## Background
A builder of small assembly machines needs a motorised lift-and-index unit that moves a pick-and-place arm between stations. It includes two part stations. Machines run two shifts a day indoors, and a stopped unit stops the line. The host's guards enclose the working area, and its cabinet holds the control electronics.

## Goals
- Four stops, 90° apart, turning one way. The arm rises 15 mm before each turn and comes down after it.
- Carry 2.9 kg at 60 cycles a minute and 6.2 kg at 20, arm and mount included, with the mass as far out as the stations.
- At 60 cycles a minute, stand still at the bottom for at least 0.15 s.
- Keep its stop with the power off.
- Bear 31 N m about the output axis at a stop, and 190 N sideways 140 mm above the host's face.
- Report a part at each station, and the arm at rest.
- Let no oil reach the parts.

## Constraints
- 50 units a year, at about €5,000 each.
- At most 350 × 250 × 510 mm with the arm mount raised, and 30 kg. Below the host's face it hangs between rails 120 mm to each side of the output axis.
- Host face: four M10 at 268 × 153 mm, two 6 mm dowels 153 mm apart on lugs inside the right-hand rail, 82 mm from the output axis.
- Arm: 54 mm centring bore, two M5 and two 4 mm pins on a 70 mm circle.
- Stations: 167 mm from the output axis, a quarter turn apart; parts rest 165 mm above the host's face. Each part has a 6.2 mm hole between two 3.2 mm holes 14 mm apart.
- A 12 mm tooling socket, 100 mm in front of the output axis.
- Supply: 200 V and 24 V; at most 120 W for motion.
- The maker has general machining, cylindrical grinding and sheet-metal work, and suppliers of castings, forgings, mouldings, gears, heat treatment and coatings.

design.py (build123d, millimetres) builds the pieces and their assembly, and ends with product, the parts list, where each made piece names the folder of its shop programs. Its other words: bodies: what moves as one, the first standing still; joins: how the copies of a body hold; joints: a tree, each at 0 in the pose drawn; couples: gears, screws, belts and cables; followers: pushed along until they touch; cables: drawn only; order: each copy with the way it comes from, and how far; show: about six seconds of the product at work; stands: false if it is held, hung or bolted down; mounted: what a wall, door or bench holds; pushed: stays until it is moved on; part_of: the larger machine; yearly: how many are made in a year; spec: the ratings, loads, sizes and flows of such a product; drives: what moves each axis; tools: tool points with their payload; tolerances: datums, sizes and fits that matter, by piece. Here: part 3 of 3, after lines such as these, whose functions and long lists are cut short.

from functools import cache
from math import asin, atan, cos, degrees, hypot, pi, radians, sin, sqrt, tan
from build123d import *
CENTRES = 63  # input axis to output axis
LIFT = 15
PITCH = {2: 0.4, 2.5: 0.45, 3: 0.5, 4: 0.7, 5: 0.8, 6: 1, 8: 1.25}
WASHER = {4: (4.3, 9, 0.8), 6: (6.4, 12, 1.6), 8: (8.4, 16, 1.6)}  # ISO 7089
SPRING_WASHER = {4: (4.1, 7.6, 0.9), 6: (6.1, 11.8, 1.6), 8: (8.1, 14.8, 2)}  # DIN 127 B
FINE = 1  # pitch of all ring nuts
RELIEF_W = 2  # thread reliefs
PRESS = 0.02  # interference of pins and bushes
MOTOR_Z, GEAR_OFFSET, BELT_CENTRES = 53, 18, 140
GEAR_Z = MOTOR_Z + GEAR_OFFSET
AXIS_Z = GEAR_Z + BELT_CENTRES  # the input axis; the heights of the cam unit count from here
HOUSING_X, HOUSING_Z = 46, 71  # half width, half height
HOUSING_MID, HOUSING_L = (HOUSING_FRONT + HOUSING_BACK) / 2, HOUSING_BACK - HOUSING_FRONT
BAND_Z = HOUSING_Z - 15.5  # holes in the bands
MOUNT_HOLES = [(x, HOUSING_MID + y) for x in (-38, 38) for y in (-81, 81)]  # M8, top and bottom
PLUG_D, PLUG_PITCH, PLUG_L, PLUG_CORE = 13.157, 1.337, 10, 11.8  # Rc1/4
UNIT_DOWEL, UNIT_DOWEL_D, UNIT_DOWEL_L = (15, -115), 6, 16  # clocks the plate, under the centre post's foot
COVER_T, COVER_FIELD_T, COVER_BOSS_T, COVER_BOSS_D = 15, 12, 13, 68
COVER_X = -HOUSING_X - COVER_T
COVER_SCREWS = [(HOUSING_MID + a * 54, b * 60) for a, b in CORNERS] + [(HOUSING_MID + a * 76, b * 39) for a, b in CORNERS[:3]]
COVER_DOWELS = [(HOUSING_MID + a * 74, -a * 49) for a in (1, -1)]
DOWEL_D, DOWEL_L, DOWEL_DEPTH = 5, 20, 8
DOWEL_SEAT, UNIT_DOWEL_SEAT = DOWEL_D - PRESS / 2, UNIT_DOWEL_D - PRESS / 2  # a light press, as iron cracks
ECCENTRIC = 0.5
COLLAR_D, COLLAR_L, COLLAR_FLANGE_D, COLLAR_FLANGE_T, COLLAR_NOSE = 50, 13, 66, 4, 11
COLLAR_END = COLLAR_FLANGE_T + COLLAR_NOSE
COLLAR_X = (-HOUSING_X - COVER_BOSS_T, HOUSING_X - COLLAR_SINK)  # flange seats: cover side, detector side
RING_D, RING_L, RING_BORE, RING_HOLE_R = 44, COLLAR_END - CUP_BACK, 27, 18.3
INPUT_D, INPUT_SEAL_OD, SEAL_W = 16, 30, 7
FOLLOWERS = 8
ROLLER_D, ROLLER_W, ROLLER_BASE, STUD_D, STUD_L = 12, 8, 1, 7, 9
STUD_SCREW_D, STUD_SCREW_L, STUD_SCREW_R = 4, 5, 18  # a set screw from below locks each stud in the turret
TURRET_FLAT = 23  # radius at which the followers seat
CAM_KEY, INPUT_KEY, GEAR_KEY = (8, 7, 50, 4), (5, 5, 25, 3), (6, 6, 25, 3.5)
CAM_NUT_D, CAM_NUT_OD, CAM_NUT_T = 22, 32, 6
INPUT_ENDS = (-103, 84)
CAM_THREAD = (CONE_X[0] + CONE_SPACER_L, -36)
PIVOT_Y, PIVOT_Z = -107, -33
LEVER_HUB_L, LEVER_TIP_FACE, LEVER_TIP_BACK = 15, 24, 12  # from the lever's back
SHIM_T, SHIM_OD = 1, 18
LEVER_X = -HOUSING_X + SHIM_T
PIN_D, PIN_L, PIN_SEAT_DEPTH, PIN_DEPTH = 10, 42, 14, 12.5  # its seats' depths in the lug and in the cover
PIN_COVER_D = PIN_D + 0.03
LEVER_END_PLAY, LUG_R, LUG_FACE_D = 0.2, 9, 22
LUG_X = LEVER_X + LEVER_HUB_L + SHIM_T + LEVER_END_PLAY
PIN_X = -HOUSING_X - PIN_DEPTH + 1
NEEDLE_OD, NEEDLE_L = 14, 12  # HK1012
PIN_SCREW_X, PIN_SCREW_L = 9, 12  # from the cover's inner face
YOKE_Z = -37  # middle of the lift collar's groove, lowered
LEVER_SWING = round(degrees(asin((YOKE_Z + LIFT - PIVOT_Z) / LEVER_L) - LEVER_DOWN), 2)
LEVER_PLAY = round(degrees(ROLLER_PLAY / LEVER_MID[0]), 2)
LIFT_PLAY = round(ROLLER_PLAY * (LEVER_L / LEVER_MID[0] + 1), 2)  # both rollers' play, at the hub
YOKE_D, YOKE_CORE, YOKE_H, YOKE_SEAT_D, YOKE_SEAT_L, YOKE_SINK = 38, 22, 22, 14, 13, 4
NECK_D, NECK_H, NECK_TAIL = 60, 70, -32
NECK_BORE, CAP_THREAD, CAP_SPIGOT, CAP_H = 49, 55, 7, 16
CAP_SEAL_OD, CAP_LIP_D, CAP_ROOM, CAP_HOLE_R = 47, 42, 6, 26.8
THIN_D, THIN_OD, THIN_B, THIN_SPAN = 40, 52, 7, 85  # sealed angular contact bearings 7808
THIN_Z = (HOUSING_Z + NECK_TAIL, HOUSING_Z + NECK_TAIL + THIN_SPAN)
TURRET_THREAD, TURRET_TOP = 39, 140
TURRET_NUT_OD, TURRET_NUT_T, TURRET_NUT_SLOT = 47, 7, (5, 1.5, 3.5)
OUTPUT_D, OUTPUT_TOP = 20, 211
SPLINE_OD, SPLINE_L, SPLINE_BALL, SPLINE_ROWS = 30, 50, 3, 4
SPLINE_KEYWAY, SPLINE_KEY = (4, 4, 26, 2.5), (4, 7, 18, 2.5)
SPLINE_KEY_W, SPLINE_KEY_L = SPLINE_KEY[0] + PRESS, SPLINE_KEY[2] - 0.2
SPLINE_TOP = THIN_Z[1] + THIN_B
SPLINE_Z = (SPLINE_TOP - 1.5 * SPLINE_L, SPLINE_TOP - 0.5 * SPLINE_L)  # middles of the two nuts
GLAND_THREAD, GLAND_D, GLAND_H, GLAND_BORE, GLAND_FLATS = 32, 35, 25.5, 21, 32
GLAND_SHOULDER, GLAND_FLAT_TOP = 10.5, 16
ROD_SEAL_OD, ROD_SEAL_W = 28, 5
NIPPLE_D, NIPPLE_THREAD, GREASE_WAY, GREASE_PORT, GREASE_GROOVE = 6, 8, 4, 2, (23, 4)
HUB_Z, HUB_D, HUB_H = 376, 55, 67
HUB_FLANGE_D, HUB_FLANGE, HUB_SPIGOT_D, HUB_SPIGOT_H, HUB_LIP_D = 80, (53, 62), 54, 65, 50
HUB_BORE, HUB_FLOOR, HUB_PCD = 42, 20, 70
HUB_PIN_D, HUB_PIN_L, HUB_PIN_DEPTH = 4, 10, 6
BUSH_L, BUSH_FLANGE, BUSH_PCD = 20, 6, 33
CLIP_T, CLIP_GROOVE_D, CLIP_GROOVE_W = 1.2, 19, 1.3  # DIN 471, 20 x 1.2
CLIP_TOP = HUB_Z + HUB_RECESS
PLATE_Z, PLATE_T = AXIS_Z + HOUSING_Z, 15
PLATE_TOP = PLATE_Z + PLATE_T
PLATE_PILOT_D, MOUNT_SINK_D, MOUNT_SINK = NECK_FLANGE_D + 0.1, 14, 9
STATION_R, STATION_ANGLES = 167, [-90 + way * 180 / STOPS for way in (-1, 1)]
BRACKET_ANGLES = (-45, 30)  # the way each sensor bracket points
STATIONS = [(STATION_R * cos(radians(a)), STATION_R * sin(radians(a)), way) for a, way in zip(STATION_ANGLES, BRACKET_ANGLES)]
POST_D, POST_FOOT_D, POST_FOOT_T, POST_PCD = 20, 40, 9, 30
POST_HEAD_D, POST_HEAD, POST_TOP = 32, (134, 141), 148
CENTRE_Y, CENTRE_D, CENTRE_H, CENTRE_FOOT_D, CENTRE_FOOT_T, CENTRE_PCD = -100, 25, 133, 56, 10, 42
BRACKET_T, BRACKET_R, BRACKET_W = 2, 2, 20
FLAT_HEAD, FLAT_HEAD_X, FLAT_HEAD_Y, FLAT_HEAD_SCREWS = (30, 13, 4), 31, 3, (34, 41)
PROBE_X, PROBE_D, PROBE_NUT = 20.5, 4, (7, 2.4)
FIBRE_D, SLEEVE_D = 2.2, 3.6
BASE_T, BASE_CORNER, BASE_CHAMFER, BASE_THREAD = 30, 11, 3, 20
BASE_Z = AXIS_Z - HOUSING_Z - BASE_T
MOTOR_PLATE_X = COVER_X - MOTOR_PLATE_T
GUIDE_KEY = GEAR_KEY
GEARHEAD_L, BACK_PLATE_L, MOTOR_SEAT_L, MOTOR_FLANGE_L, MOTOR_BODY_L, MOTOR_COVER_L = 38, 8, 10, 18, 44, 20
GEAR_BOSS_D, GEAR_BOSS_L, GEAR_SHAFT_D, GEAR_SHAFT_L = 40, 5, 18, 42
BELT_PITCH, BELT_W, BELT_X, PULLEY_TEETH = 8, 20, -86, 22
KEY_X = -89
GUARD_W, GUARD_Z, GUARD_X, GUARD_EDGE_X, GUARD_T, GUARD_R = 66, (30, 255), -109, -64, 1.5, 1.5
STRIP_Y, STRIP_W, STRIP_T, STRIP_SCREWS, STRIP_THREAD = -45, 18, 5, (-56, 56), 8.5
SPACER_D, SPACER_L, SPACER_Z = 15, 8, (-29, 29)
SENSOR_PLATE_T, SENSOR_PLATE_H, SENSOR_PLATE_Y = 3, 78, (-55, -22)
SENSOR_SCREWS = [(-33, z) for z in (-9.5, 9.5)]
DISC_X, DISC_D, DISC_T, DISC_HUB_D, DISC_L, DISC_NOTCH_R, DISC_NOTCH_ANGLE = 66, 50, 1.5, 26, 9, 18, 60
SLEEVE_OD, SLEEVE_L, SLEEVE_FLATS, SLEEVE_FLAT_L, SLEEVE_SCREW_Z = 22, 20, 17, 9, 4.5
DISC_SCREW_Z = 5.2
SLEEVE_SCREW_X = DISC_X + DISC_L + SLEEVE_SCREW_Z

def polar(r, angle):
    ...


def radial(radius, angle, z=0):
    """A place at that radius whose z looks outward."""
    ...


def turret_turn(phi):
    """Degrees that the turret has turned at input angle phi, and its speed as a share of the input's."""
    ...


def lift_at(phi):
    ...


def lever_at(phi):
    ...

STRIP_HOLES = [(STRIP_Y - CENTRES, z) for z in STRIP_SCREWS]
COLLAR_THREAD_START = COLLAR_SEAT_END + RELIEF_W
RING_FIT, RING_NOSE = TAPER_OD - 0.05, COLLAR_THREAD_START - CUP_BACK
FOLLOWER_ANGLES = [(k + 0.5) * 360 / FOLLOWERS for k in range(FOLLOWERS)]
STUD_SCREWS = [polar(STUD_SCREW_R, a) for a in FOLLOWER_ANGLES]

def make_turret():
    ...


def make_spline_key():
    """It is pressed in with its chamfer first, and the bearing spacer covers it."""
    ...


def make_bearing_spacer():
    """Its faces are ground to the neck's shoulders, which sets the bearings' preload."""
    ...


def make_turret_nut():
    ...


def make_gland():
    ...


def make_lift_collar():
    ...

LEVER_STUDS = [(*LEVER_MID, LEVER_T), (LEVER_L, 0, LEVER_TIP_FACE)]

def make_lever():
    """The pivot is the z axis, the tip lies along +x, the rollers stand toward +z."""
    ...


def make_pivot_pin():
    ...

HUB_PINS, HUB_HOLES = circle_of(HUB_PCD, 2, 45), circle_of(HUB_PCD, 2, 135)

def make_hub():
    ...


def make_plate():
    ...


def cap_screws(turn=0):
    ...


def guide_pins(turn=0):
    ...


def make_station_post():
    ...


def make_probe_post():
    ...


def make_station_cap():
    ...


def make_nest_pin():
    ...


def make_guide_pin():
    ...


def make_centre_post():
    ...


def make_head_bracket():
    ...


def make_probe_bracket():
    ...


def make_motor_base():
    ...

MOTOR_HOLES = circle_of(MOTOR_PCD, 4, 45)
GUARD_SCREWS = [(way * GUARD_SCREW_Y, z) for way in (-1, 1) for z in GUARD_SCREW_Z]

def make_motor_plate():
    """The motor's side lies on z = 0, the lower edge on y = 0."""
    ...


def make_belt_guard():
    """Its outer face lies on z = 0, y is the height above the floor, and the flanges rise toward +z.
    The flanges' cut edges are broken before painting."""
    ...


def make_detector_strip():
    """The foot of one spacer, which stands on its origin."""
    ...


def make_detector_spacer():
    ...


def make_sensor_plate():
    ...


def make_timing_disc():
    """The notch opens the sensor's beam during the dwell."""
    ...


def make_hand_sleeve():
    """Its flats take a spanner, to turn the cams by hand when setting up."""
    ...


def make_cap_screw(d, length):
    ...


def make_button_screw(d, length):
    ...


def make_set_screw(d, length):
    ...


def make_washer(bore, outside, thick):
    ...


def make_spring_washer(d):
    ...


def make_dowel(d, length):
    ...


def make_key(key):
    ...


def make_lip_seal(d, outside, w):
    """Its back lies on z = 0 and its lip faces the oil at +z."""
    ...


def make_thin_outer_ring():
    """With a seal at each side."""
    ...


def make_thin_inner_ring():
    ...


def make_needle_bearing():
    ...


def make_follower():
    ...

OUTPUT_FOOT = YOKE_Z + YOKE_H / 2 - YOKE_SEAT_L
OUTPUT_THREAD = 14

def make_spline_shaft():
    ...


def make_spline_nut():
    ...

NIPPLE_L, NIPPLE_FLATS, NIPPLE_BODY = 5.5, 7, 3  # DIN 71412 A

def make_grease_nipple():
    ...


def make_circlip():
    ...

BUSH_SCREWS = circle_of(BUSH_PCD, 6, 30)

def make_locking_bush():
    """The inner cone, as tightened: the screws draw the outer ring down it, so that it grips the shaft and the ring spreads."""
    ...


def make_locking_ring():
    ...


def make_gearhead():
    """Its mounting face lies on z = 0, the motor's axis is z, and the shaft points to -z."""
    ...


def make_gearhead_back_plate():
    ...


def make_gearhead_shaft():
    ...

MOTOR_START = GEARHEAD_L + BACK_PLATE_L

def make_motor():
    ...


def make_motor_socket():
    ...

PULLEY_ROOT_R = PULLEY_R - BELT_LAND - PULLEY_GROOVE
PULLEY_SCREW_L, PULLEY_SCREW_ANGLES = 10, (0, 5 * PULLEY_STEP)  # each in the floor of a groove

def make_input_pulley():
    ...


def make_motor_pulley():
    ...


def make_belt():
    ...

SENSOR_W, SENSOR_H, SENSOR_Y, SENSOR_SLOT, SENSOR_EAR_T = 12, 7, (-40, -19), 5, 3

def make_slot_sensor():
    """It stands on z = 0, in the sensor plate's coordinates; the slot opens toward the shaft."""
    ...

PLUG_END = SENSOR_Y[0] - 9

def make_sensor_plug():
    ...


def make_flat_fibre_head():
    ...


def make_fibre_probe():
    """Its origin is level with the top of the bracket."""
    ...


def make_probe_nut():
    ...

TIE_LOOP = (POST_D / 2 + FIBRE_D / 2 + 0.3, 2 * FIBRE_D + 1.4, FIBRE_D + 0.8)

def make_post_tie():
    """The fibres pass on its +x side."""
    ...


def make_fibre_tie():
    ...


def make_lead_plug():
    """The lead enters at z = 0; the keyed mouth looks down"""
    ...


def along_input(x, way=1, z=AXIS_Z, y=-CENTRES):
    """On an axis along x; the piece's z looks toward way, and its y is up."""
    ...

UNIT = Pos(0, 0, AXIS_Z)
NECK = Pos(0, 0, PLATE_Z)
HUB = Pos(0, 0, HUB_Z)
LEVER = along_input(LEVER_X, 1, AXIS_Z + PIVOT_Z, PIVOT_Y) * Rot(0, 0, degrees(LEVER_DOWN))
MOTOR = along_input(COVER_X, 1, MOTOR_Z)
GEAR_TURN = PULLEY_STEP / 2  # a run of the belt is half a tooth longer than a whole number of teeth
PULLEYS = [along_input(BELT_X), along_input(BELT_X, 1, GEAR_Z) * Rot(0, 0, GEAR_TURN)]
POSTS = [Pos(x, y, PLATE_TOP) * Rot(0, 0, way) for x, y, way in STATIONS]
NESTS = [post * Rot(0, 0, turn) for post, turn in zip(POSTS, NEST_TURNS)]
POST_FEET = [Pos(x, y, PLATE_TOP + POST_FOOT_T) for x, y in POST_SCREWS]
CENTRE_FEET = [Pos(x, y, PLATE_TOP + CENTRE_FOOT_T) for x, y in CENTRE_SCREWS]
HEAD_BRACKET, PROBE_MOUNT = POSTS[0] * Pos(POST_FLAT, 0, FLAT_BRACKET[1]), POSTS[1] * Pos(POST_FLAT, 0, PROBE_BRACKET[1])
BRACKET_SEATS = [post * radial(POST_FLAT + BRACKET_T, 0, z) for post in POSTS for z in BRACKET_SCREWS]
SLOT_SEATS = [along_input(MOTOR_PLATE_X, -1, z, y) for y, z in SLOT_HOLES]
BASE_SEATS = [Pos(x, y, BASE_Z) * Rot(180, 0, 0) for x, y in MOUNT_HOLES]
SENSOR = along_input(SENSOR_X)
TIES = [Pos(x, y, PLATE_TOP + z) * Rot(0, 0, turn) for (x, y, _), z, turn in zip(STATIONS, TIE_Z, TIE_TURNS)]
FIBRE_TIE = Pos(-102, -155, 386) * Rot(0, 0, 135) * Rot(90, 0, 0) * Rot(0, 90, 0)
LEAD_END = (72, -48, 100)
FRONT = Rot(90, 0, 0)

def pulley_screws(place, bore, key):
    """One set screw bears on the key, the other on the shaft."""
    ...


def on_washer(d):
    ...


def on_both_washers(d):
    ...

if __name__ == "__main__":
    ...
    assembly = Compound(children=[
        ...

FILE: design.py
        NECK * Pos(0, 0, NECK_H + CAP_H) * Rot(180, 0, 0) * make_lip_seal(GLAND_D, CAP_SEAL_OD, SEAL_W),  # Turret seal-1
        *[UNIT * Pos(0, 0, z) * make_thin_outer_ring() for z in THIN_Z],  # Turret bearing outer ring
        *[UNIT * Pos(0, 0, z) * make_thin_inner_ring() for z in THIN_Z],  # Turret bearing inner ring
        UNIT * make_turret(),  # Turret-1
        *[UNIT * radial(TURRET_FLAT, a) * make_follower() for a in FOLLOWER_ANGLES],  # Turret follower
        *[UNIT * Pos(x, y, -STUD_D / 2 - STUD_SCREW_L) * Rot(180, 0, 0) * make_set_screw(STUD_SCREW_D, STUD_SCREW_L)
          for x, y in STUD_SCREWS],  # Stud set screw, thread lock
        UNIT * Pos(0, 0, THIN_Z[0] + THIN_B) * make_bearing_spacer(),  # Bearing spacer-1
        UNIT * Pos(0, 0, SPLINE_TOP) * make_turret_nut(),  # Turret nut-1
        *[UNIT * Pos(0, 0, z) * make_spline_nut() for z in SPLINE_Z],  # Spline nut
        *[UNIT * radial(SPLINE_OD / 2 - SPLINE_KEY[3], 0, z) * make_spline_key() for z in SPLINE_Z],  # Spline key
        UNIT * Pos(0, 0, SPLINE_TOP) * make_gland(),  # Gland-1
        UNIT * Pos(0, 0, SPLINE_TOP + GLAND_H) * Rot(180, 0, 0) * make_lip_seal(OUTPUT_D, ROD_SEAL_OD, ROD_SEAL_W),  # Rod seal-1
        UNIT * make_spline_shaft(),  # Output shaft-1
        UNIT * Pos(0, 0, OUTPUT_TOP) * make_grease_nipple(),  # Grease nipple-1
        Pos(0, 0, CLIP_TOP - CLIP_T) * make_circlip(),  # Hub circlip-1
        UNIT * Pos(0, 0, YOKE_Z) * make_lift_collar(),  # Lift collar-1
        UNIT * Pos(0, 0, YOKE_Z - YOKE_H / 2 + YOKE_SINK) * Rot(180, 0, 0)
            * make_cap_screw(6, 16),  # Lift collar screw, thread lock-1
        LEVER * make_lever(),  # Lever-1
        LEVER * Pos(0, 0, (LEVER_HUB_L - NEEDLE_L) / 2) * make_needle_bearing(),  # Lever bearing-1
        *[LEVER * Pos(*at) * make_follower() for at in LEVER_STUDS],  # Lever follower
        *[LEVER * Pos(0, 0, z) * make_washer(PIN_D + 0.1, SHIM_OD, SHIM_T)
          for z in (LEVER_HUB_L + LEVER_END_PLAY, -SHIM_T)],  # Lever shim
        LEVER * Pos(0, 0, PIN_X - LEVER_X) * make_pivot_pin(),  # Pivot pin-1
        Pos(-HOUSING_X - PIN_SCREW_X, PIVOT_Y - PIN_D / 2 - PIN_SCREW_L, AXIS_Z + PIVOT_Z) * FRONT
            * make_set_screw(5, PIN_SCREW_L),  # Pivot set screw, thread lock-1
        HUB * make_hub(),  # Hub-1
        HUB * Pos(0, 0, HUB_FLOOR) * make_locking_bush(),  # Locking bush-1
        HUB * Pos(0, 0, HUB_FLOOR) * make_locking_ring(),  # Locking ring-1
        *[HUB * Pos(x, y, HUB_FLOOR + BUSH_L) * make_cap_screw(4, 18) for x, y in BUSH_SCREWS],  # Bush screw
        *[HUB * Pos(x, y, HUB_FLANGE[1] - HUB_PIN_DEPTH) * make_dowel(HUB_PIN_D, HUB_PIN_L) for x, y in HUB_PINS],  # Hub dowel
        NECK * make_plate(),  # Plate-1
        *[Pos(x, y, PLATE_TOP - MOUNT_SINK) * make_cap_screw(8, 20) for x, y in MOUNT_HOLES],  # Plate screw
        Pos(*UNIT_DOWEL, PLATE_Z - UNIT_DOWEL_L / 2) * make_dowel(UNIT_DOWEL_D, UNIT_DOWEL_L),  # Plate dowel-1
        POSTS[0] * make_station_post(),  # Station post-1
        POSTS[1] * make_probe_post(),  # Probe post-1
        *[seat * make_washer(*WASHER[4]) for seat in POST_FEET],  # Post washer
        *[seat * on_washer(4) * make_spring_washer(4) for seat in POST_FEET],  # Post spring washer
        *[seat * on_both_washers(4) * make_cap_screw(4, 18) for seat in POST_FEET],  # Post screw
        *[nest * Pos(0, 0, POST_HEAD[1]) * make_station_cap() for nest in NESTS],  # Station cap
        *[nest * Pos(x, y, POST_HEAD[0]) * Rot(180, 0, 0) * make_cap_screw(2.5, 12) for nest in NESTS
          for x, y in cap_screws()],  # Station cap screw
        *[nest * Pos(0, 0, POST_TOP) * make_nest_pin() for nest in NESTS],  # Nest pin
        *[nest * Pos(x, y, POST_TOP) * make_guide_pin() for nest in NESTS for x, y in guide_pins()],  # Guide pin
        Pos(0, CENTRE_Y, PLATE_TOP) * make_centre_post(),  # Centre post-1
        *[seat * make_washer(*WASHER[6]) for seat in CENTRE_FEET],  # Centre post washer
        *[seat * on_washer(6) * make_spring_washer(6) for seat in CENTRE_FEET],  # Centre post spring washer
        *[seat * on_both_washers(6) * make_cap_screw(6, 25) for seat in CENTRE_FEET],  # Centre post screw
        HEAD_BRACKET * make_head_bracket(),  # Head bracket-1
        PROBE_MOUNT * make_probe_bracket(),  # Probe bracket-1
        *[seat * make_washer(*WASHER[4]) for seat in BRACKET_SEATS],  # Bracket washer
        *[seat * on_washer(4) * make_cap_screw(4, 10) for seat in BRACKET_SEATS],  # Bracket screw
        HEAD_BRACKET * make_flat_fibre_head(),  # Flat fibre head-1
        *[HEAD_BRACKET * Pos(x, FLAT_HEAD_Y, FLAT_HEAD[2] - 2.2) * make_cap_screw(2, 6)
          for x in FLAT_HEAD_SCREWS],  # Fibre head screw
        PROBE_MOUNT * Pos(PROBE_X, 0) * make_fibre_probe(),  # Fibre probe-1
        *[PROBE_MOUNT * Pos(PROBE_X, 0, z) * make_probe_nut() for z in (0, -BRACKET_T - PROBE_NUT[1])],  # Probe nut
        *[place * make_post_tie() for place in TIES],  # Cable tie
        FIBRE_TIE * make_fibre_tie(),  # Fibre tie-1
        Pos(*LEAD_END) * make_lead_plug(),  # Lead plug-1
        Pos(0, 0, BASE_Z) * make_motor_base(),  # Motor base-1
        *[seat * make_spring_washer(8) for seat in BASE_SEATS],  # Base washer
        *[seat * Pos(0, 0, SPRING_WASHER[8][2]) * make_cap_screw(8, 45) for seat in BASE_SEATS],  # Base screw
        along_input(COVER_X + GUIDE_KEY[3], -1, BASE_Z + BASE_T / 2) * Rot(0, 0, 90) * make_key(GUIDE_KEY),  # Guide key-1
        along_input(COVER_X, -1, 0) * make_motor_plate(),  # Motor plate-1
        *[seat * make_washer(*WASHER[8]) for seat in SLOT_SEATS],  # Slot washer
        *[seat * on_washer(8) * make_spring_washer(8) for seat in SLOT_SEATS],  # Slot spring washer
        *[seat * on_both_washers(8) * make_cap_screw(8, 30) for seat in SLOT_SEATS],  # Slot screw
        MOTOR * make_gearhead(),  # Gearhead-1
        MOTOR * make_gearhead_back_plate(),  # Gearhead back plate-1
        MOTOR * make_motor(),  # Motor-1
        MOTOR * make_motor_socket(),  # Motor socket-1
        MOTOR * Pos(0, GEAR_OFFSET) * Rot(0, 0, GEAR_TURN) * make_gearhead_shaft(),  # Gearhead shaft-1
        *[MOTOR * Pos(x, y, MOTOR_START + MOTOR_SEAT_L) * make_cap_screw(8, 65) for x, y in MOTOR_HOLES],  # Motor screw
        along_input(KEY_X) * radial(INPUT_D / 2 - INPUT_KEY[3], 0) * make_key(INPUT_KEY),  # Input key-1
        along_input(KEY_X, 1, GEAR_Z) * radial(GEAR_SHAFT_D / 2 - GEAR_KEY[3], GEAR_TURN) * make_key(GEAR_KEY),  # Motor key-1
        PULLEYS[0] * make_input_pulley(),  # Input pulley-1
        PULLEYS[1] * make_motor_pulley(),  # Motor pulley-1
        *[place * make_set_screw(5, PULLEY_SCREW_L) for place in pulley_screws(PULLEYS[0], INPUT_D, INPUT_KEY)
          + pulley_screws(PULLEYS[1], GEAR_SHAFT_D, GEAR_KEY)],  # Pulley set screw, thread lock
        along_input(BELT_X, 1, GEAR_Z) * make_belt(),  # Belt-1
        along_input(GUARD_X, 1, 0) * make_belt_guard(),  # Belt guard-1
        *[along_input(MOTOR_PLATE_X - GUARD_T, -1, z, y - CENTRES) * make_button_screw(4, 8)
          for y, z in GUARD_SCREWS],  # Guard screw
        *[along_input(HOUSING_X) * Pos(STRIP_Y, z) * Rot(0, 0, turn) * make_detector_strip()
          for z, turn in zip(SPACER_Z, (180, 0))],  # Detector strip
        *[along_input(HOUSING_X + STRIP_T, 1, AXIS_Z + z, y) * make_cap_screw(6, 12) for y, z in STRIP_HOLES],  # Strip screw
        *[along_input(HOUSING_X + STRIP_T) * Pos(STRIP_Y, z) * make_detector_spacer() for z in SPACER_Z],  # Detector spacer
        SENSOR * Pos(0, 0, -SENSOR_PLATE_T) * make_sensor_plate(),  # Sensor plate-1
        *[SENSOR * Pos(STRIP_Y, z) * make_button_screw(5, 16) for z in SPACER_Z],  # Spacer screw
        SENSOR * make_slot_sensor(),  # Dwell sensor-1
        SENSOR * make_sensor_plug(),  # Sensor plug-1
        *[SENSOR * Pos(y, z, SENSOR_EAR_T) * make_cap_screw(3, 8) for y, z in SENSOR_SCREWS],  # Sensor screw
        along_input(DISC_X) * make_timing_disc(),  # Timing disc-1
        along_input(DISC_X + DISC_L) * make_hand_sleeve(),  # Hand sleeve-1
        *[along_input(x) * radial(d / 2, 0) * make_set_screw(4, 6)
          for x, d in ((DISC_X + DISC_SCREW_Z, DISC_HUB_D), (SLEEVE_SCREW_X, SLEEVE_OD))],  # Detector set screw, thread lock
    ])


# ======== Product

def copies(name, count, first=1):
    return [f"{name}-{k}" for k in range(first, first + count)]


def made(material, finish, **more):
    return {"material": material, "finish": finish, **more}


def bought(name, finish, **more):
    return {"bought": name, "finish": finish, **more}


def thread(male, d, pitch, start, end):
    """A thread along z between two heights, or between two points."""
    start, end = [list(p) if isinstance(p, tuple) else [0, 0, p] for p in (start, end)]
    return {"male": male, "d": d, "pitch": pitch, "from": start, "to": end}


def pulley_threads(bore):
    return [thread(False, 5, PITCH[5], (*polar(bore / 2, a), 0), (*polar(PULLEY_ROOT_R, a), 0)) for a in PULLEY_SCREW_ANGLES]


def put(names, way=(0, 0, 1), travel=40, **more):
    return {"put": [names] if isinstance(names, str) else names, "from": [round(v, 6) for v in way], "travel": travel, **more}


def aside(name, rise, angle):
    """It comes in from the side, between the flanges of a post."""
    return {"put": [name], "path": [[0, 0, rise], [*polar(25, angle), 0]]}


def on(place, point, way=None):
    """A cable's point, and its direction there, given in the coordinates of a place."""
    at = (place * Pos(*point)).position
    return ["frame", list(at), list((place * Pos(*Vector(point) + Vector(way))).position - at)]


def at(point, way):
    return on(Pos(), point, way)


IRON, STAINLESS, C45 = "cast iron", "stainless steel 304", "steel C45"
CASE_STEEL, ALLOY_STEEL, HARD_STEEL = "case-hardening steel 16MnCr5", "alloy steel 42CrMo4", "wear steel 450 HB"

ALUMINIUM, MILD_STEEL, SHEET, STRONG_SHEET = "aluminium 6061-T6", "mild steel S235", "steel DC01", "structural steel S355"
SILVER, CREAM, BLACK, GROUND, BRIGHT = "#c4c6c2 paint", "#e2e2c0 paint", "blackened steel", "ground steel", "stainless steel"
GEAR_MOTOR = "brushless DC gear motor 120 W, 200 V, Hall sensors, gearbox 50:1, output 17 N m at 60 rpm, 90 mm frame"
BUSH = "keyless locking bush 20 x 42, taper clamp for six M4 screws, 110 N m"
SPLINE = "ball spline 20 with two sealed nuts 30 x 50, shaft ends and grease way machined to order"
TAPER = "taper roller bearing 30203, 17 x 40 x 13.25"
THIN = "thin section bearing 40 x 52 x 7, angular contact 7808, sealed both sides, greased for life"
FOLLOWER = bought("indexer cam follower 12 x 8, full complement of needles, plain ground stud 7 x 9", GROUND,
                  material="bearing steel 100Cr6", grams=10)
LEFT, RIGHT, AHEAD, BEHIND, BELOW = (-1, 0, 0), (1, 0, 0), (0, -1, 0), (0, 1, 0), (0, 0, -1)

PIECES = {
    "Housing": made(IRON, SILVER),
    "Side cover": made(IRON, SILVER),
    "Rating plate": made("aluminium 5052-H32", "aluminium"),
    "Eccentric collar": made(C45, "steel", threads=[thread(False, RING_D, FINE, COLLAR_THREAD_START, COLLAR_END)]),
    "Preload ring": made(C45, BLACK, threads=[thread(True, RING_D, FINE, RING_NOSE, RING_L)]),
    "Input shaft": made(ALLOY_STEEL, GROUND, threads=[thread(True, CAM_NUT_D, FINE, *CAM_THREAD)]),
    "Index cam": made(HARD_STEEL, "steel"),
    "Lift cam": made(HARD_STEEL, "steel"),
    "Neck": made(C45, BLACK, threads=[thread(False, CAP_THREAD, FINE, NECK_H - CAP_SPIGOT - 0.5, NECK_H)]),
    "Neck cap": made(C45, BLACK, threads=[thread(True, CAP_THREAD, FINE, -CAP_SPIGOT, -RELIEF_W)]),
    "Turret": made(ALLOY_STEEL, GROUND, threads=[thread(male, d, FINE, SPLINE_TOP - 0.5 + RELIEF_W, TURRET_TOP)
                                                 for male, d in ((True, TURRET_THREAD), (False, GLAND_THREAD))]),
    "Bearing spacer": made(C45, "steel"),
    "Turret nut": made(C45, BLACK, threads=[thread(False, TURRET_THREAD, FINE, 0, TURRET_NUT_T)]),
    "Gland": made(ALLOY_STEEL, GROUND, threads=[thread(True, GLAND_THREAD, FINE, 2, GLAND_SHOULDER - RELIEF_W)]),
    "Lift collar": made(CASE_STEEL, GROUND),
    "Lever": made(C45, "steel"),
    "Pivot pin": made("bearing steel 100Cr6", GROUND),
    "Hub": made(STAINLESS, BRIGHT),
    "Plate": made(ALUMINIUM, "aluminium"),
    "Station post": made(STAINLESS, BRIGHT),
    "Station cap": made("acetal (POM)", "#f2f0e2 plastic"),
    "Nest pin": made(STAINLESS, BRIGHT),
    "Guide pin": made(STAINLESS, BRIGHT),
    "Centre post": made(STAINLESS, BRIGHT),
    "Head bracket": made(STRONG_SHEET, "zinc steel"),
    "Probe bracket": made(STRONG_SHEET, "zinc steel"),
    "Motor base": made(ALUMINIUM, "#e8e8d4 paint"),
    "Motor plate": made(MILD_STEEL, "zinc steel"),
    "Belt guard": made(SHEET, CREAM),
    "Detector strip": made(MILD_STEEL, BLACK),
    "Detector spacer": made(MILD_STEEL, BLACK),
    "Sensor plate": made(SHEET, BLACK),
    "Timing disc": made(C45, BLACK),
    "Hand sleeve": made(C45, "zinc steel"),
    "Probe post": made(STAINLESS, BRIGHT),
    "Cone spacer": made(C45, "steel"),
    "Spline key": made(C45, "steel"),
}
for name, piece in PIECES.items():
    piece["folder"] = name.lower().replace(" ", "_")
PIECES |= {
    "Gearhead": bought(GEAR_MOTOR, "#3c414c paint", material="aluminium", grams=1150),
    "Gearhead back plate": bought(GEAR_MOTOR, "aluminium", material="aluminium", grams=150),
    "Gearhead shaft": bought(GEAR_MOTOR, GROUND, material="steel", grams=150),
    "Motor": bought(GEAR_MOTOR, "#34363a paint", material="aluminium", grams=1550),
    "Motor socket": bought(GEAR_MOTOR, "white plastic", material="PA6", grams=3),
    "Input pulley": bought("timing pulley HTD 8M, 22 teeth, 20 mm belt, no flanges, bore 16, keyway", "aluminium",
                           material="aluminium 6061", grams=110, threads=pulley_threads(INPUT_D)),
    "Motor pulley": bought("timing pulley HTD 8M, 22 teeth, 20 mm belt, bore 18, keyway", "aluminium", material="aluminium 6061",
                           grams=130, threads=pulley_threads(GEAR_SHAFT_D)),
    "Belt": bought("high-torque timing belt HTD 8M, aramid cords, 8 mm pitch, 20 wide, endless, 456 long, 57 teeth",
                   "black rubber", material="rubber", grams=52, flexible=True),
    "Input bearing cup": bought(TAPER, GROUND, material="bearing steel 100Cr6", grams=25),
    "Input bearing cone": bought(TAPER, GROUND, material="bearing steel 100Cr6", grams=50),
    # both turret bearings stand above the oil, and keep their own grease
    "Turret bearing outer ring": bought(THIN, GROUND, material="bearing steel 100Cr6", grams=15),
    "Turret bearing inner ring": bought(THIN, GROUND, material="bearing steel 100Cr6", grams=17),
    "Lever bearing": bought("drawn cup needle bearing HK1012, 10 x 14 x 12", GROUND, material="bearing steel 100Cr6", grams=5),
    "Lever shim": bought("thrust washer 10 x 18 x 1", "bronze", material="phosphor bronze", grams=1),
    "Turret follower": FOLLOWER,
    "Lever follower": FOLLOWER,
    "Output shaft": bought(SPLINE, GROUND, material="hardened shaft steel", grams=565,
                           threads=[thread(False, 6, PITCH[6], OUTPUT_FOOT, OUTPUT_FOOT + OUTPUT_THREAD),
                                    thread(False, NIPPLE_D, PITCH[NIPPLE_D], OUTPUT_TOP, OUTPUT_TOP - NIPPLE_THREAD)]),
    "Grease nipple": bought("grease nipple M6, DIN 71412 A, straight", "zinc steel", material="zinc steel", grams=3.1,
                            threads=[thread(True, NIPPLE_D, PITCH[NIPPLE_D], 0, -NIPPLE_L)]),
    "Hub circlip": bought("shaft circlip DIN 471 20 x 1.2, groove 19 x 1.3", BLACK, material="spring steel", grams=1.3,
                          flexible=True),
    "Spline nut": bought(SPLINE, GROUND, material="bearing steel 100Cr6", grams=140),
    "Cam nut": bought("self-locking slotted nut M22x1, 32 x 6", BLACK, material=C45, grams=18,
                      threads=[thread(False, CAM_NUT_D, FINE, 0, CAM_NUT_T)]),
    "Locking bush": bought(BUSH, BLACK, material=C45, grams=55,
                           threads=[thread(False, 4, PITCH[4], (x, y, 0), (x, y, BUSH_FLANGE)) for x, y in BUSH_SCREWS]),
    "Locking ring": bought(BUSH, BLACK, material=C45, grams=80),
    "Bush screw": bought("ISO4762 M4x18", BLACK),
    "Input seal": bought("rotary shaft seal 16 x 30 x 7, type A, nbr", "black rubber", material="rubber NBR", grams=8),
    "Turret seal": bought("rotary shaft seal 35 x 47 x 7, type A, nbr", "black rubber", material="rubber NBR", grams=11),
    "Rod seal": bought("rod wiper seal 20 x 28 x 5, press-in, nbr", "black rubber", material="rubber NBR", grams=4),
    "Collar O-ring": bought("ORING 47x2", "black rubber", material="rubber NBR"),
    "Ring O-ring": bought("ORING 37x2", "black rubber", material="rubber NBR"),
    "Neck O-ring": bought("ORING 63x2", "black rubber", material="rubber NBR"),
    "Oil gauge": bought("press-in oil level sight gauge 20, window in an nbr rim", "#6a675e rubber",
                        material="rubber NBR", grams=4),
    **{name: bought("taper screw plug DIN906 R1/4, steel, hexagon socket 7", finish, material=MILD_STEEL, grams=8,
                    threads=[thread(True, PLUG_D, PLUG_PITCH, 0, -PLUG_L)])
       for name, finish in (("Drain plug", BLACK), ("Filler plug", "zinc steel"))},
    "Dwell sensor": bought("slot photomicrosensor 24 V 35 mA, 5 mm slot, with socket", "black plastic",
                           material="PBT-GF30", grams=3),
    "Sensor plug": bought("keyed 4-pin sensor plug with lead, in a shrink sleeve", "#d8303c plastic", material="PA6", grams=3),
    "Flat fibre head": bought("flat reflective fibre-optic sensor head 30 x 13 x 4", "black plastic", material="ABS", grams=3),
    "Fibre probe": bought("reflective fibre-optic sensor head M4", BRIGHT, material=STAINLESS, grams=2,
                          threads=[thread(True, PROBE_D, PITCH[PROBE_D], -7, 5)]),
    "Probe nut": bought("thin nut M4, 7 x 2.4", BRIGHT, material=STAINLESS, grams=0.6,
                        threads=[thread(False, PROBE_D, PITCH[PROBE_D], 0, PROBE_NUT[1])]),
    "Cable tie": bought("cable tie 3 x 100, nylon", "black plastic", material="PA6", grams=0.3, flexible=True),
    "Fibre tie": bought("cable tie 3 x 100, nylon, round the two fibres", "black plastic", material="PA6", grams=0.2,
                        flexible=True),
    "Lead plug": bought("keyed 4-pin cable plug 24 V 1 A", "black plastic", material="PA6", grams=1),
    "Cam key": bought("parallel key DIN6885 A 8 x 7 x 50, steel C45", "steel", material=C45, grams=21),
    "Input key": bought("parallel key DIN6885 A 5 x 5 x 25, steel C45", "steel", material=C45, grams=5),
    "Motor key": bought("parallel key DIN6885 A 6 x 6 x 25, steel C45", "steel", material=C45, grams=7),
    "Guide key": bought("parallel key DIN6885 A 6 x 6 x 25, steel C45", "steel", material=C45, grams=7),
    "Cover dowel": bought("ISO2338 5x20", GROUND),
    "Plate dowel": bought("ISO2338 6x16", GROUND),
    "Hub dowel": bought("ISO2338 4x10", BRIGHT),
    "Cover screw": bought("ISO4762 M6x16", BLACK),
    "Collar screw": bought("ISO4762 M4x10", BLACK),
    "Neck screw": bought("ISO4762 M5x14", BLACK),
    "Lift collar screw, thread lock": bought("ISO4762 M6x16", BLACK),
    "Plate screw": bought("ISO4762 M8x20", BRIGHT),
    "Post screw": bought("ISO4762 M4x18", BRIGHT),
    "Station cap screw": bought("ISO4762 M2.5x12", BRIGHT),
    "Centre post screw": bought("ISO4762 M6x25", BRIGHT),
    "Bracket screw": bought("ISO4762 M4x10", BRIGHT),
    "Fibre head screw": bought("ISO4762 M2x6", BLACK),  # its tip stands out under the bracket
    "Base screw": bought("ISO4762 M8x45", CREAM),
    "Slot screw": bought("ISO4762 M8x30", BRIGHT),
    "Motor screw": bought("ISO4762 M8x65", BRIGHT),
    "Guard screw": bought("ISO7380 M4x8", BRIGHT),
    "Strip screw": bought("ISO4762 M6x12", BLACK),
    "Spacer screw": bought("ISO7380 M5x16", BLACK),
    "Sensor screw": bought("ISO4762 M3x8", BLACK),  # its tip stands out behind the sensor plate
    "Ring set screw": bought("ISO4026 M3x3", BLACK),
    "Pivot set screw, thread lock": bought("ISO4026 M5x12", BLACK),  # it also keeps the oil in
    "Stud set screw, thread lock": bought("ISO4026 M4x5", BLACK),
    "Pulley set screw, thread lock": bought("ISO4026 M5x10", BLACK),
    "Detector set screw, thread lock": bought("ISO4026 M4x6", BLACK),
    "Bracket washer": bought("ISO7089 M4", BRIGHT),
    "Slot washer": bought("ISO7089 M8", BRIGHT),
    "Post washer": bought("ISO7089 M4", BRIGHT),
    "Centre post washer": bought("ISO7089 M6", BRIGHT),
    "Post spring washer": bought("spring lock washer M4, DIN 127 B", BRIGHT, material="spring steel", grams=0.2),
    "Centre post spring washer": bought("spring lock washer M6, DIN 127 B", BRIGHT, material="spring steel", grams=0.8),
    "Slot spring washer": bought("spring lock washer M8, DIN 127 B", BRIGHT, material="spring steel", grams=1.6),
    "Base washer": bought("spring lock washer M8, DIN 127 B", CREAM, material="spring steel", grams=1.6),
}

TURRET_FOLLOWERS, STUD_SET_SCREWS = copies("Turret follower", FOLLOWERS), copies("Stud set screw, thread lock", FOLLOWERS)
STATION_POSTS = ["Station post-1", "Probe post-1"]
PULLEY_SCREWS, DETECTOR_SCREWS = copies("Pulley set screw, thread lock", 4), copies("Detector set screw, thread lock", 2)

ORDER = [
    {"group": "turret", "steps": [
        {"put": ["Turret-1"]},
        *[put(name, (*polar(1, a), 0), 20) for name, a in zip(TURRET_FOLLOWERS, FOLLOWER_ANGLES)],
        put(STUD_SET_SCREWS, BELOW, 15),
        put("Spline nut-1", travel=120), put("Spline nut-2", travel=70),
        put(copies("Spline key", 2), RIGHT, 15),
        put(["Turret bearing outer ring-1", "Turret bearing inner ring-1"], travel=110),
        put("Bearing spacer-1", travel=105),
        put("Neck-1", travel=110),
        put(["Turret bearing outer ring-2", "Turret bearing inner ring-2"]),
        put("Turret nut-1"),
        put("Output shaft-1", travel=190),
        put("Gland-1", travel=90), put("Rod seal-1", travel=70),
        put("Neck cap-1", travel=90), put("Turret seal-1", travel=70),
        put("Grease nipple-1", travel=15),
        put("Neck O-ring-1", BELOW, 120),
        put("Lift collar-1", BELOW), put("Lift collar screw, thread lock-1", BELOW)]},
    {"group": "camshaft", "steps": [
        {"put": ["Input shaft-1"]},
        put("Cam key-1", BEHIND, 15),
        put("Index cam-1", LEFT, 130), put("Lift cam-1", LEFT, 100), put("Cam nut-1", LEFT, 80), put("Cone spacer-1", LEFT, 70),
        put("Input bearing cone-1", LEFT, 70), put("Input bearing cone-2", RIGHT, 70)]},
    *[{"group": f"ring {k}", "steps": [{"put": [f"Preload ring-{k}"]}, put(f"Ring O-ring-{k}", (-way, 0, 0), 10)]}
      for k, way in ((1, -1), (2, 1))],
    *[{"group": f"collar {k}", "steps": [
        {"put": [f"Eccentric collar-{k}"]},
        put(f"Collar O-ring-{k}", (-way, 0, 0), 20),
        put(f"Input bearing cup-{k}", (way, 0, 0), 35), put(f"@ring {k}", (way, 0, 0), 20)]} for k, way in ((1, -1), (2, 1))],
    {"group": "lever", "steps": [
        {"put": ["Lever-1"]},
        put("Lever bearing-1", RIGHT, 20), put(copies("Lever follower", 2), RIGHT, 20)]},
    {"group": "drive", "steps": [
        {"put": ["Motor plate-1"]},
        put(["Gearhead-1", "Gearhead back plate-1", "Motor-1", "Motor socket-1", "Gearhead shaft-1"], RIGHT, 50),
        put(copies("Motor screw", 4), RIGHT, 145),
        put("Motor key-1", (0, *polar(1, GEAR_TURN)), 10)]},
    {"group": "detector", "steps": [
        {"put": ["Sensor plate-1"]},
        put(copies("Detector spacer", 2), LEFT, 10), put(copies("Detector strip", 2), LEFT, 10),
        put(copies("Spacer screw", 2), RIGHT, 20)]},
    *[{"group": f"station {k}", "steps": [
        {"put": [STATION_POSTS[k - 1]]},
        put([f"Nest pin-{k}", *copies("Guide pin", 2, 2 * k - 1)], travel=15),
        put(f"Station cap-{k}", travel=20),
        *[aside(name, -15, STATION_ANGLES[k - 1] + 135 + 90 * n) for n, name in enumerate(copies("Station cap screw", 4, 4 * k - 3))]]}
      for k in (1, 2)],
    {"put": ["Housing-1"]},
    put(copies("Cover dowel", 2), LEFT, 20), put("Plate dowel-1", travel=20),
    put("@collar 2", RIGHT), put(copies("Collar screw", 4, 5), RIGHT, 25),
    # until the cover is on, the housing lies with its open face up, and the camshaft stands in its bearing
    put("@camshaft", LEFT, 140),
    put("@turret", travel=130), put(copies("Neck screw", 6), travel=30),
    # the lever goes onto its pin, and both rollers into their grooves, in plain view
    put("Pivot pin-1", LEFT, 50), put("Lever shim-1", LEFT, 40), put("@lever", LEFT, 50), put("Lever shim-2", LEFT, 20),
    put("Side cover-1", LEFT, 70), put(copies("Cover screw", len(COVER_SCREWS)), LEFT, 30),
    put("Pivot set screw, thread lock-1", AHEAD, 20),
    put("@collar 1", LEFT, 70), put(copies("Collar screw", 4), LEFT, 25),
    put(copies("Ring set screw", 2), travel=15),  # once preload and backlash are set
    put("Input seal-1", LEFT, 50), put("Input seal-2", RIGHT, 50),
    put(["Oil gauge-1", "Drain plug-1", "Filler plug-1"], AHEAD, 20), put("Rating plate-1", BEHIND, 10),
    put("Motor base-1", BELOW, 20), put(copies("Base washer", 4), BELOW, 10), put(copies("Base screw", 4), BELOW, 50),
    put("Guide key-1", LEFT, 10), put("@drive", BELOW, 170),
    put(copies("Slot washer", 4), LEFT, 10), put(copies("Slot spring washer", 4), LEFT, 10), put(copies("Slot screw", 4), LEFT, 35),
    put("Input key-1", BEHIND, 10),
    put(["Input pulley-1", "Motor pulley-1"], LEFT),
    *[put(name, (0, *polar(1, a)), 25)
      for name, a in zip(PULLEY_SCREWS, [turn + a for turn in (0, GEAR_TURN) for a in PULLEY_SCREW_ANGLES])],
    # the endless belt goes over the motor pulley's flange with the motor slid up, and is then tensioned in the slots
    {"put": ["Belt-1"], "in_place": "wound"},
    put("Belt guard-1", LEFT, 50), put(copies("Guard screw", 4), LEFT, 15),
    put("@detector", RIGHT, 50), put(copies("Strip screw", 2), RIGHT, 20),
    put("Timing disc-1", RIGHT, 30), put("Hand sleeve-1", RIGHT, 20), put(DETECTOR_SCREWS, BEHIND, 15),
    put("Dwell sensor-1", AHEAD, 40), put(copies("Sensor screw", 2), RIGHT, 20), put("Sensor plug-1", AHEAD, 15),
    put("Plate-1", travel=150), put(copies("Plate screw", 4), travel=30),
    put("Hub circlip-1", travel=60), put("Hub-1", travel=60),
    put(["Locking bush-1", "Locking ring-1"], travel=55), put(copies("Bush screw", 6), travel=50),
    put(copies("Hub dowel", 2), travel=15),
    put("Centre post-1", travel=15), put(copies("Centre post washer", 4), travel=10),
    put(copies("Centre post spring washer", 4), travel=10), put(copies("Centre post screw", 4), travel=30),
    put("@station 1", travel=15), put("@station 2", travel=15),
    *[aside(f"{name}-{k + 1}", rise, BRACKET_ANGLES[k // 4] + 90 * k)
      for name, rise in (("Post washer", 5), ("Post spring washer", 5), ("Post screw", 22)) for k in range(8)],
    *[step for k, name in ((0, "Head bracket-1"), (1, "Probe bracket-1")) for way in [(*polar(1, BRACKET_ANGLES[k]), 0)] for step in (
        put(name, way, 20), put(copies("Bracket washer", 2, 2 * k + 1), way, 10),
        put(copies("Bracket screw", 2, 2 * k + 1), way, 15))],
    put("Flat fibre head-1", travel=10), put(copies("Fibre head screw", 2), travel=10),
    {"group": "probe", "steps": [{"put": ["Fibre probe-1"]}, put("Probe nut-2", travel=20)]},
    put("@probe", BELOW, 20), put("Probe nut-1", travel=15),
    {"put": [*copies("Cable tie", 2), "Fibre tie-1"], "in_place": "tied"},
    put("Lead plug-1", RIGHT, 20),
]


def fibre(d, *through, finish="black plastic"):
    return {"d": d, "finish": finish, "through": list(through)}


def through_tie(k, side):
    return on(TIES[k], (TIE_LOOP[0], side * (FIBRE_D / 2 + 0.1), 0), BELOW)


def from_head(side):
    return on(HEAD_BRACKET, (FLAT_HEAD_X + FLAT_HEAD[0] / 2, FLAT_HEAD_Y + side * 3.5, FLAT_HEAD[2] / 2), RIGHT)


def left_run(side, end):
    """From the small tie round the front of the post, under the post's tie and out."""
    bend = on(Pos(*STATIONS[0][:2], 382 + side * 1.2) * Rot(0, 0, 225), (POST_D / 2 + 3, 0, 0), (0, -1, -0.3))
    return [on(FIBRE_TIE, (side * (FIBRE_D / 2 + 0.1), 0, 0), (0, 0, 1)), bend, through_tie(0, side), at(end, (0.4, 0.6, -1))]


YELLOW_START = on(PROBE_MOUNT, (PROBE_X, 0, -13), BELOW)
BLUE_END = at((-76, -168, 401), (-0.6, -0.3, -1))
YELLOW_END = at((139, -105, 382), (-0.2, -0.2, -1))
RED_END = at((65, -128, 182), (-0.1, -0.2, -1))

# Rails, all from the host's cabinet:
#   200 V three-phase, 1 A rated and 2 A peak, from the brushless driver to the motor,
#   its frame's earth, and 5 V, 20 mA for its Hall sensors: all through the motor socket. The fuses are in the cabinet.
#   24 V, 35 mA for the dwell sensor, whose output goes to a controller input: the 4-core lead and its plug.
#   The two station heads are passive; their fibres end in the host's amplifiers.
#   There is no brake, as the cam locks the turret; the host's stop button cuts the driver's supply.
CABLES = [
    fibre(FIBRE_D, from_head(1), at((-62, -168, 412), (0, -0.1, -1)), at((-79, -169, 390), (-1, 0.1, -0.35)),
          *left_run(1, (-108, -93, 331))),
    fibre(SLEEVE_D, from_head(-1), at((-71, -167, 416), (0.1, -0.2, -1)), BLUE_END, finish="#7fb2dc plastic"),
    fibre(FIBRE_D, BLUE_END, *left_run(-1, (-118, -89, 330))),
    fibre(FIBRE_D, on(PROBE_MOUNT, (PROBE_X, 0, -9), BELOW), YELLOW_START),
    fibre(SLEEVE_D, YELLOW_START, YELLOW_END, finish="#b4c83c plastic"),
    *[fibre(1.3, YELLOW_END, through_tie(1, side), at((119 + 3 * side, -143, 333), (-0.3, -0.8, -1))) for side in (1, -1)],
    fibre(7, on(SENSOR, (PLUG_END, 0, SENSOR_W / 2 + 0.5), (-1, -0.7, 0)), RED_END, finish="#d8303c rubber"),
    fibre(3.2, RED_END, at((64, -116, 168), (0, 1, -0.1)), at((57, -66, 136), (0, 0.6, -1)), at(LEAD_END, BELOW),
          finish="black rubber"),
]


def cam_pose(phi):
    """Where the two cams put turret, lever and output at that angle of the input."""
    return {"motor": phi, "index": round(turret_turn(phi)[0], 3), "lever": round(lever_at(phi % 360) - lever_at(0), 3),
            "lift": round(lift_at(phi % 360), 3)}


# In each casting, the collar's seat, both dowel holes and the pivot's seat are finished in one set-up from the joint face.
# That keeps the two input bearings in line within 0.06.
BORED_ZONE, REAMED_ZONE = 0.02, 0.03
KEY_FLANK = 0.003  # plus or minus, on each ground flank of a spline key
TOLERANCES = {
    "Housing": {
        "general": "ISO 2768-mK",
        "datums": [[-HOUSING_X, HOUSING_MID, BAND_Z + 5], [COLLAR_X[1] - COLLAR_L / 2, -CENTRES, ECCENTRIC + COLLAR_D / 2]],
        "features": [{"at": [COLLAR_X[1] - COLLAR_L / 2, -CENTRES, ECCENTRIC], "d": COLLAR_D, "size": "H7", "position": BORED_ZONE},
                     *[{"at": [DOWEL_DEPTH / 2 - HOUSING_X, y, z], "d": DOWEL_SEAT, "position": REAMED_ZONE} for y, z in COVER_DOWELS],
                     {"at": [LUG_X + PIN_SEAT_DEPTH / 2, PIVOT_Y, PIVOT_Z], "d": PIN_D, "size": "H7", "position": REAMED_ZONE}]},
    "Side cover": {
        "general": "ISO 2768-mK",
        "datums": [[0, 0, 0], [CENTRES, ECCENTRIC + COLLAR_D / 2, COVER_BOSS_T / 2]],
        "features": [{"at": [CENTRES, ECCENTRIC, COVER_BOSS_T / 2], "d": COLLAR_D, "size": "H7", "position": BORED_ZONE},
                     *[{"at": [-y, z, COVER_T / 2], "d": DOWEL_D + PRESS, "position": REAMED_ZONE} for y, z in COVER_DOWELS],
                     {"at": [-PIVOT_Y, PIVOT_Z, PIN_DEPTH / 3], "d": PIN_COVER_D, "position": REAMED_ZONE}]},
    "Turret": {  # the width of the key slots; one pass cuts flanks and round ends
        "features": [{"at": [(SPLINE_OD + THIN_D) / 4, 0, z + side * SPLINE_KEY[2] / 2], "size": "JS8"}
                     for z in SPLINE_Z for side in (-1, 1)]},
    "Spline key": {
        "features": [{"at": [0, side * SPLINE_KEY_W / 2, SPLINE_KEY[1] / 2], "place": KEY_FLANK} for side in (-1, 1)]},
}

product = {
    "name": "Cam indexer with lift, pick-and-place robot unit",
    "yearly": 50,
    "part_of": "assembly machine",
    "stands": False,
    "mounted": ["Plate-1"],  # the host's guard shuts off the timing disc and the gap under the hub
    "pieces": PIECES,
    "bodies": {
        "frame": [],
        "motor shaft": ["Gearhead shaft-1", "Motor key-1", "Motor pulley-1", *PULLEY_SCREWS[2:]],
        "camshaft": ["Input shaft-1", "Index cam-1", "Lift cam-1", "Cam key-1", "Cam nut-1", "Cone spacer-1",
                     *copies("Input bearing cone", 2), "Input key-1", "Input pulley-1", *PULLEY_SCREWS[:2],
                     "Timing disc-1", "Hand sleeve-1", *DETECTOR_SCREWS],
        "turret": ["Turret-1", *TURRET_FOLLOWERS, *STUD_SET_SCREWS, *copies("Turret bearing inner ring", 2), "Bearing spacer-1",
                   "Turret nut-1", *copies("Spline nut", 2), *copies("Spline key", 2), "Gland-1", "Rod seal-1"],
        "lever": ["Lever-1", "Lever bearing-1", *copies("Lever follower", 2)],
        "output": ["Output shaft-1", "Lift collar-1", "Lift collar screw, thread lock-1", "Hub-1", "Locking bush-1",
                   "Locking ring-1", *copies("Bush screw", 6), *copies("Hub dowel", 2), "Hub circlip-1", "Grease nipple-1"],
    },
    # Liquid gasket seals the side cover. Anaerobic sealant locks and seals the threads of turret nut, gland,
    # neck cap and oil plugs. Neither is listed as a join
    "joins": [
        *[[name, "Housing-1", "press"] for name in (*copies("Cover dowel", 2), "Plate dowel-1")],
        *[[name, "Turret-1", "press"] for name in (*TURRET_FOLLOWERS, *copies("Spline key", 2))],
        *[[name, "Lever-1", "press"] for name in copies("Lever follower", 2)],
        *[[f"Hub dowel-{k}", "Hub-1", "press"] for k in (1, 2)],
        *[[f"Input seal-{k}", f"Preload ring-{k}", "press"] for k in (1, 2)],
        *[[f"Input bearing cone-{k}", "Input shaft-1", "press"] for k in (1, 2)],
        *[[f"Nest pin-{k}", STATION_POSTS[k - 1], "press"] for k in (1, 2)],
        *[[f"Guide pin-{k}", STATION_POSTS[(k - 1) // 2], "press"] for k in (1, 2, 3, 4)],
        *[[f"Cable tie-{k}", STATION_POSTS[k - 1], "tie"] for k in (1, 2)],
        ["Turret seal-1", "Neck cap-1", "press"], ["Rod seal-1", "Gland-1", "press"], ["Lever bearing-1", "Lever-1", "press"],
        ["Oil gauge-1", "Housing-1", "press"], ["Rating plate-1", "Housing-1", "glue"],
        ["Sensor plug-1", "Dwell sensor-1", "press"],  # it is plugged in, and pulls off by hand
        ["Locking bush-1", "Output shaft-1", "clamp"], ["Locking ring-1", "Hub-1", "clamp"],
    ],
    "joints": [
        {"name": "motor", "type": "hinge", "on": "frame", "moves": "motor shaft", "at": [BELT_X, -CENTRES, GEAR_Z], "axis": LEFT},
        {"name": "input", "type": "hinge", "on": "frame", "moves": "camshaft", "at": [0, -CENTRES, AXIS_Z], "axis": LEFT},
        {"name": "index", "type": "hinge", "on": "frame", "moves": "turret", "at": [0, 0, AXIS_Z], "axis": [0, 0, 1]},
        # the lift cam's groove alone sets the stroke of 15; both ranges also hold the rollers' play
        {"name": "lever", "type": "hinge", "on": "frame", "moves": "lever", "at": [LEVER_X, PIVOT_Y, AXIS_Z + PIVOT_Z],
         "axis": RIGHT, "range": [0, LEVER_SWING + LEVER_PLAY]},
        {"name": "lift", "type": "slide", "on": "turret", "moves": "output", "at": [0, 0, AXIS_Z + SPLINE_Z[0]], "axis": [0, 0, 1],
         "range": [0, LIFT + LIFT_PLAY]},
    ],
    "couples": [{"follows": "input", "drive": "motor", "ratio": 1, "between": ["Input pulley-1", "Motor pulley-1"],
                 "belt": "Belt-1"}],
    "followers": [
        {"joint": "index", "between": ["Turret-1", "Index cam-1"], "pushed": True},  # only its followers touch the rib
        {"joint": "lever", "between": ["Lever follower-1", "Lift cam-1"], "pushed": True},
        {"joint": "lift", "between": ["Lift collar-1", "Lever follower-2"], "pushed": True},
    ],
    "drives": [{"joint": "motor", "by": ["Gearhead-1", "Gearhead shaft-1"], "rated": 17, "peak": 25, "speed": 360}],
    "tools": [{"on": "Hub-1", "at": [0, 0, HUB_Z + HUB_FLANGE[1]], "payload_kg": 2.9}],  # with the hub, at 60 rpm; 6.2 at 20 rpm
    "cables": CABLES,
    "order": ORDER,
    "show": [{"move": cam_pose(phi), "seconds": 0.025, "steady": True} for phi in range(3, 721, 3)],
    "tolerances": TOLERANCES,
    "spec": {
        "grams": 24900, "watts": 120,
        "work": [{"drive": "motor", "by": "motor", "out": "lift", "travel": LIFT, "newtons": 61, "rated": 17000}],
        "loads": [{"on": "Hub-1", "newtons": 190, "way": RIGHT, "at": [0, 0, AXIS_Z + OUTPUT_TOP]},
                  {"joint": "index", "newton_metres": 31},
                  {"joint": "input", "newton_metres": 25},
                  # the most that the cam unit's input may bear, across and along; the belt pulls less
                  {"on": "Input pulley-1", "newtons": 1100, "way": BELOW, "at": [BELT_X, -CENTRES, AXIS_Z]},
                  {"on": "Input shaft-1", "newtons": 1500, "way": RIGHT, "at": [INPUT_ENDS[0], -CENTRES, AXIS_Z]}],
        "mates": [["Hub-1", f"PCD {HUB_PCD}"], ["Housing-1", "M6"]],
    },
}
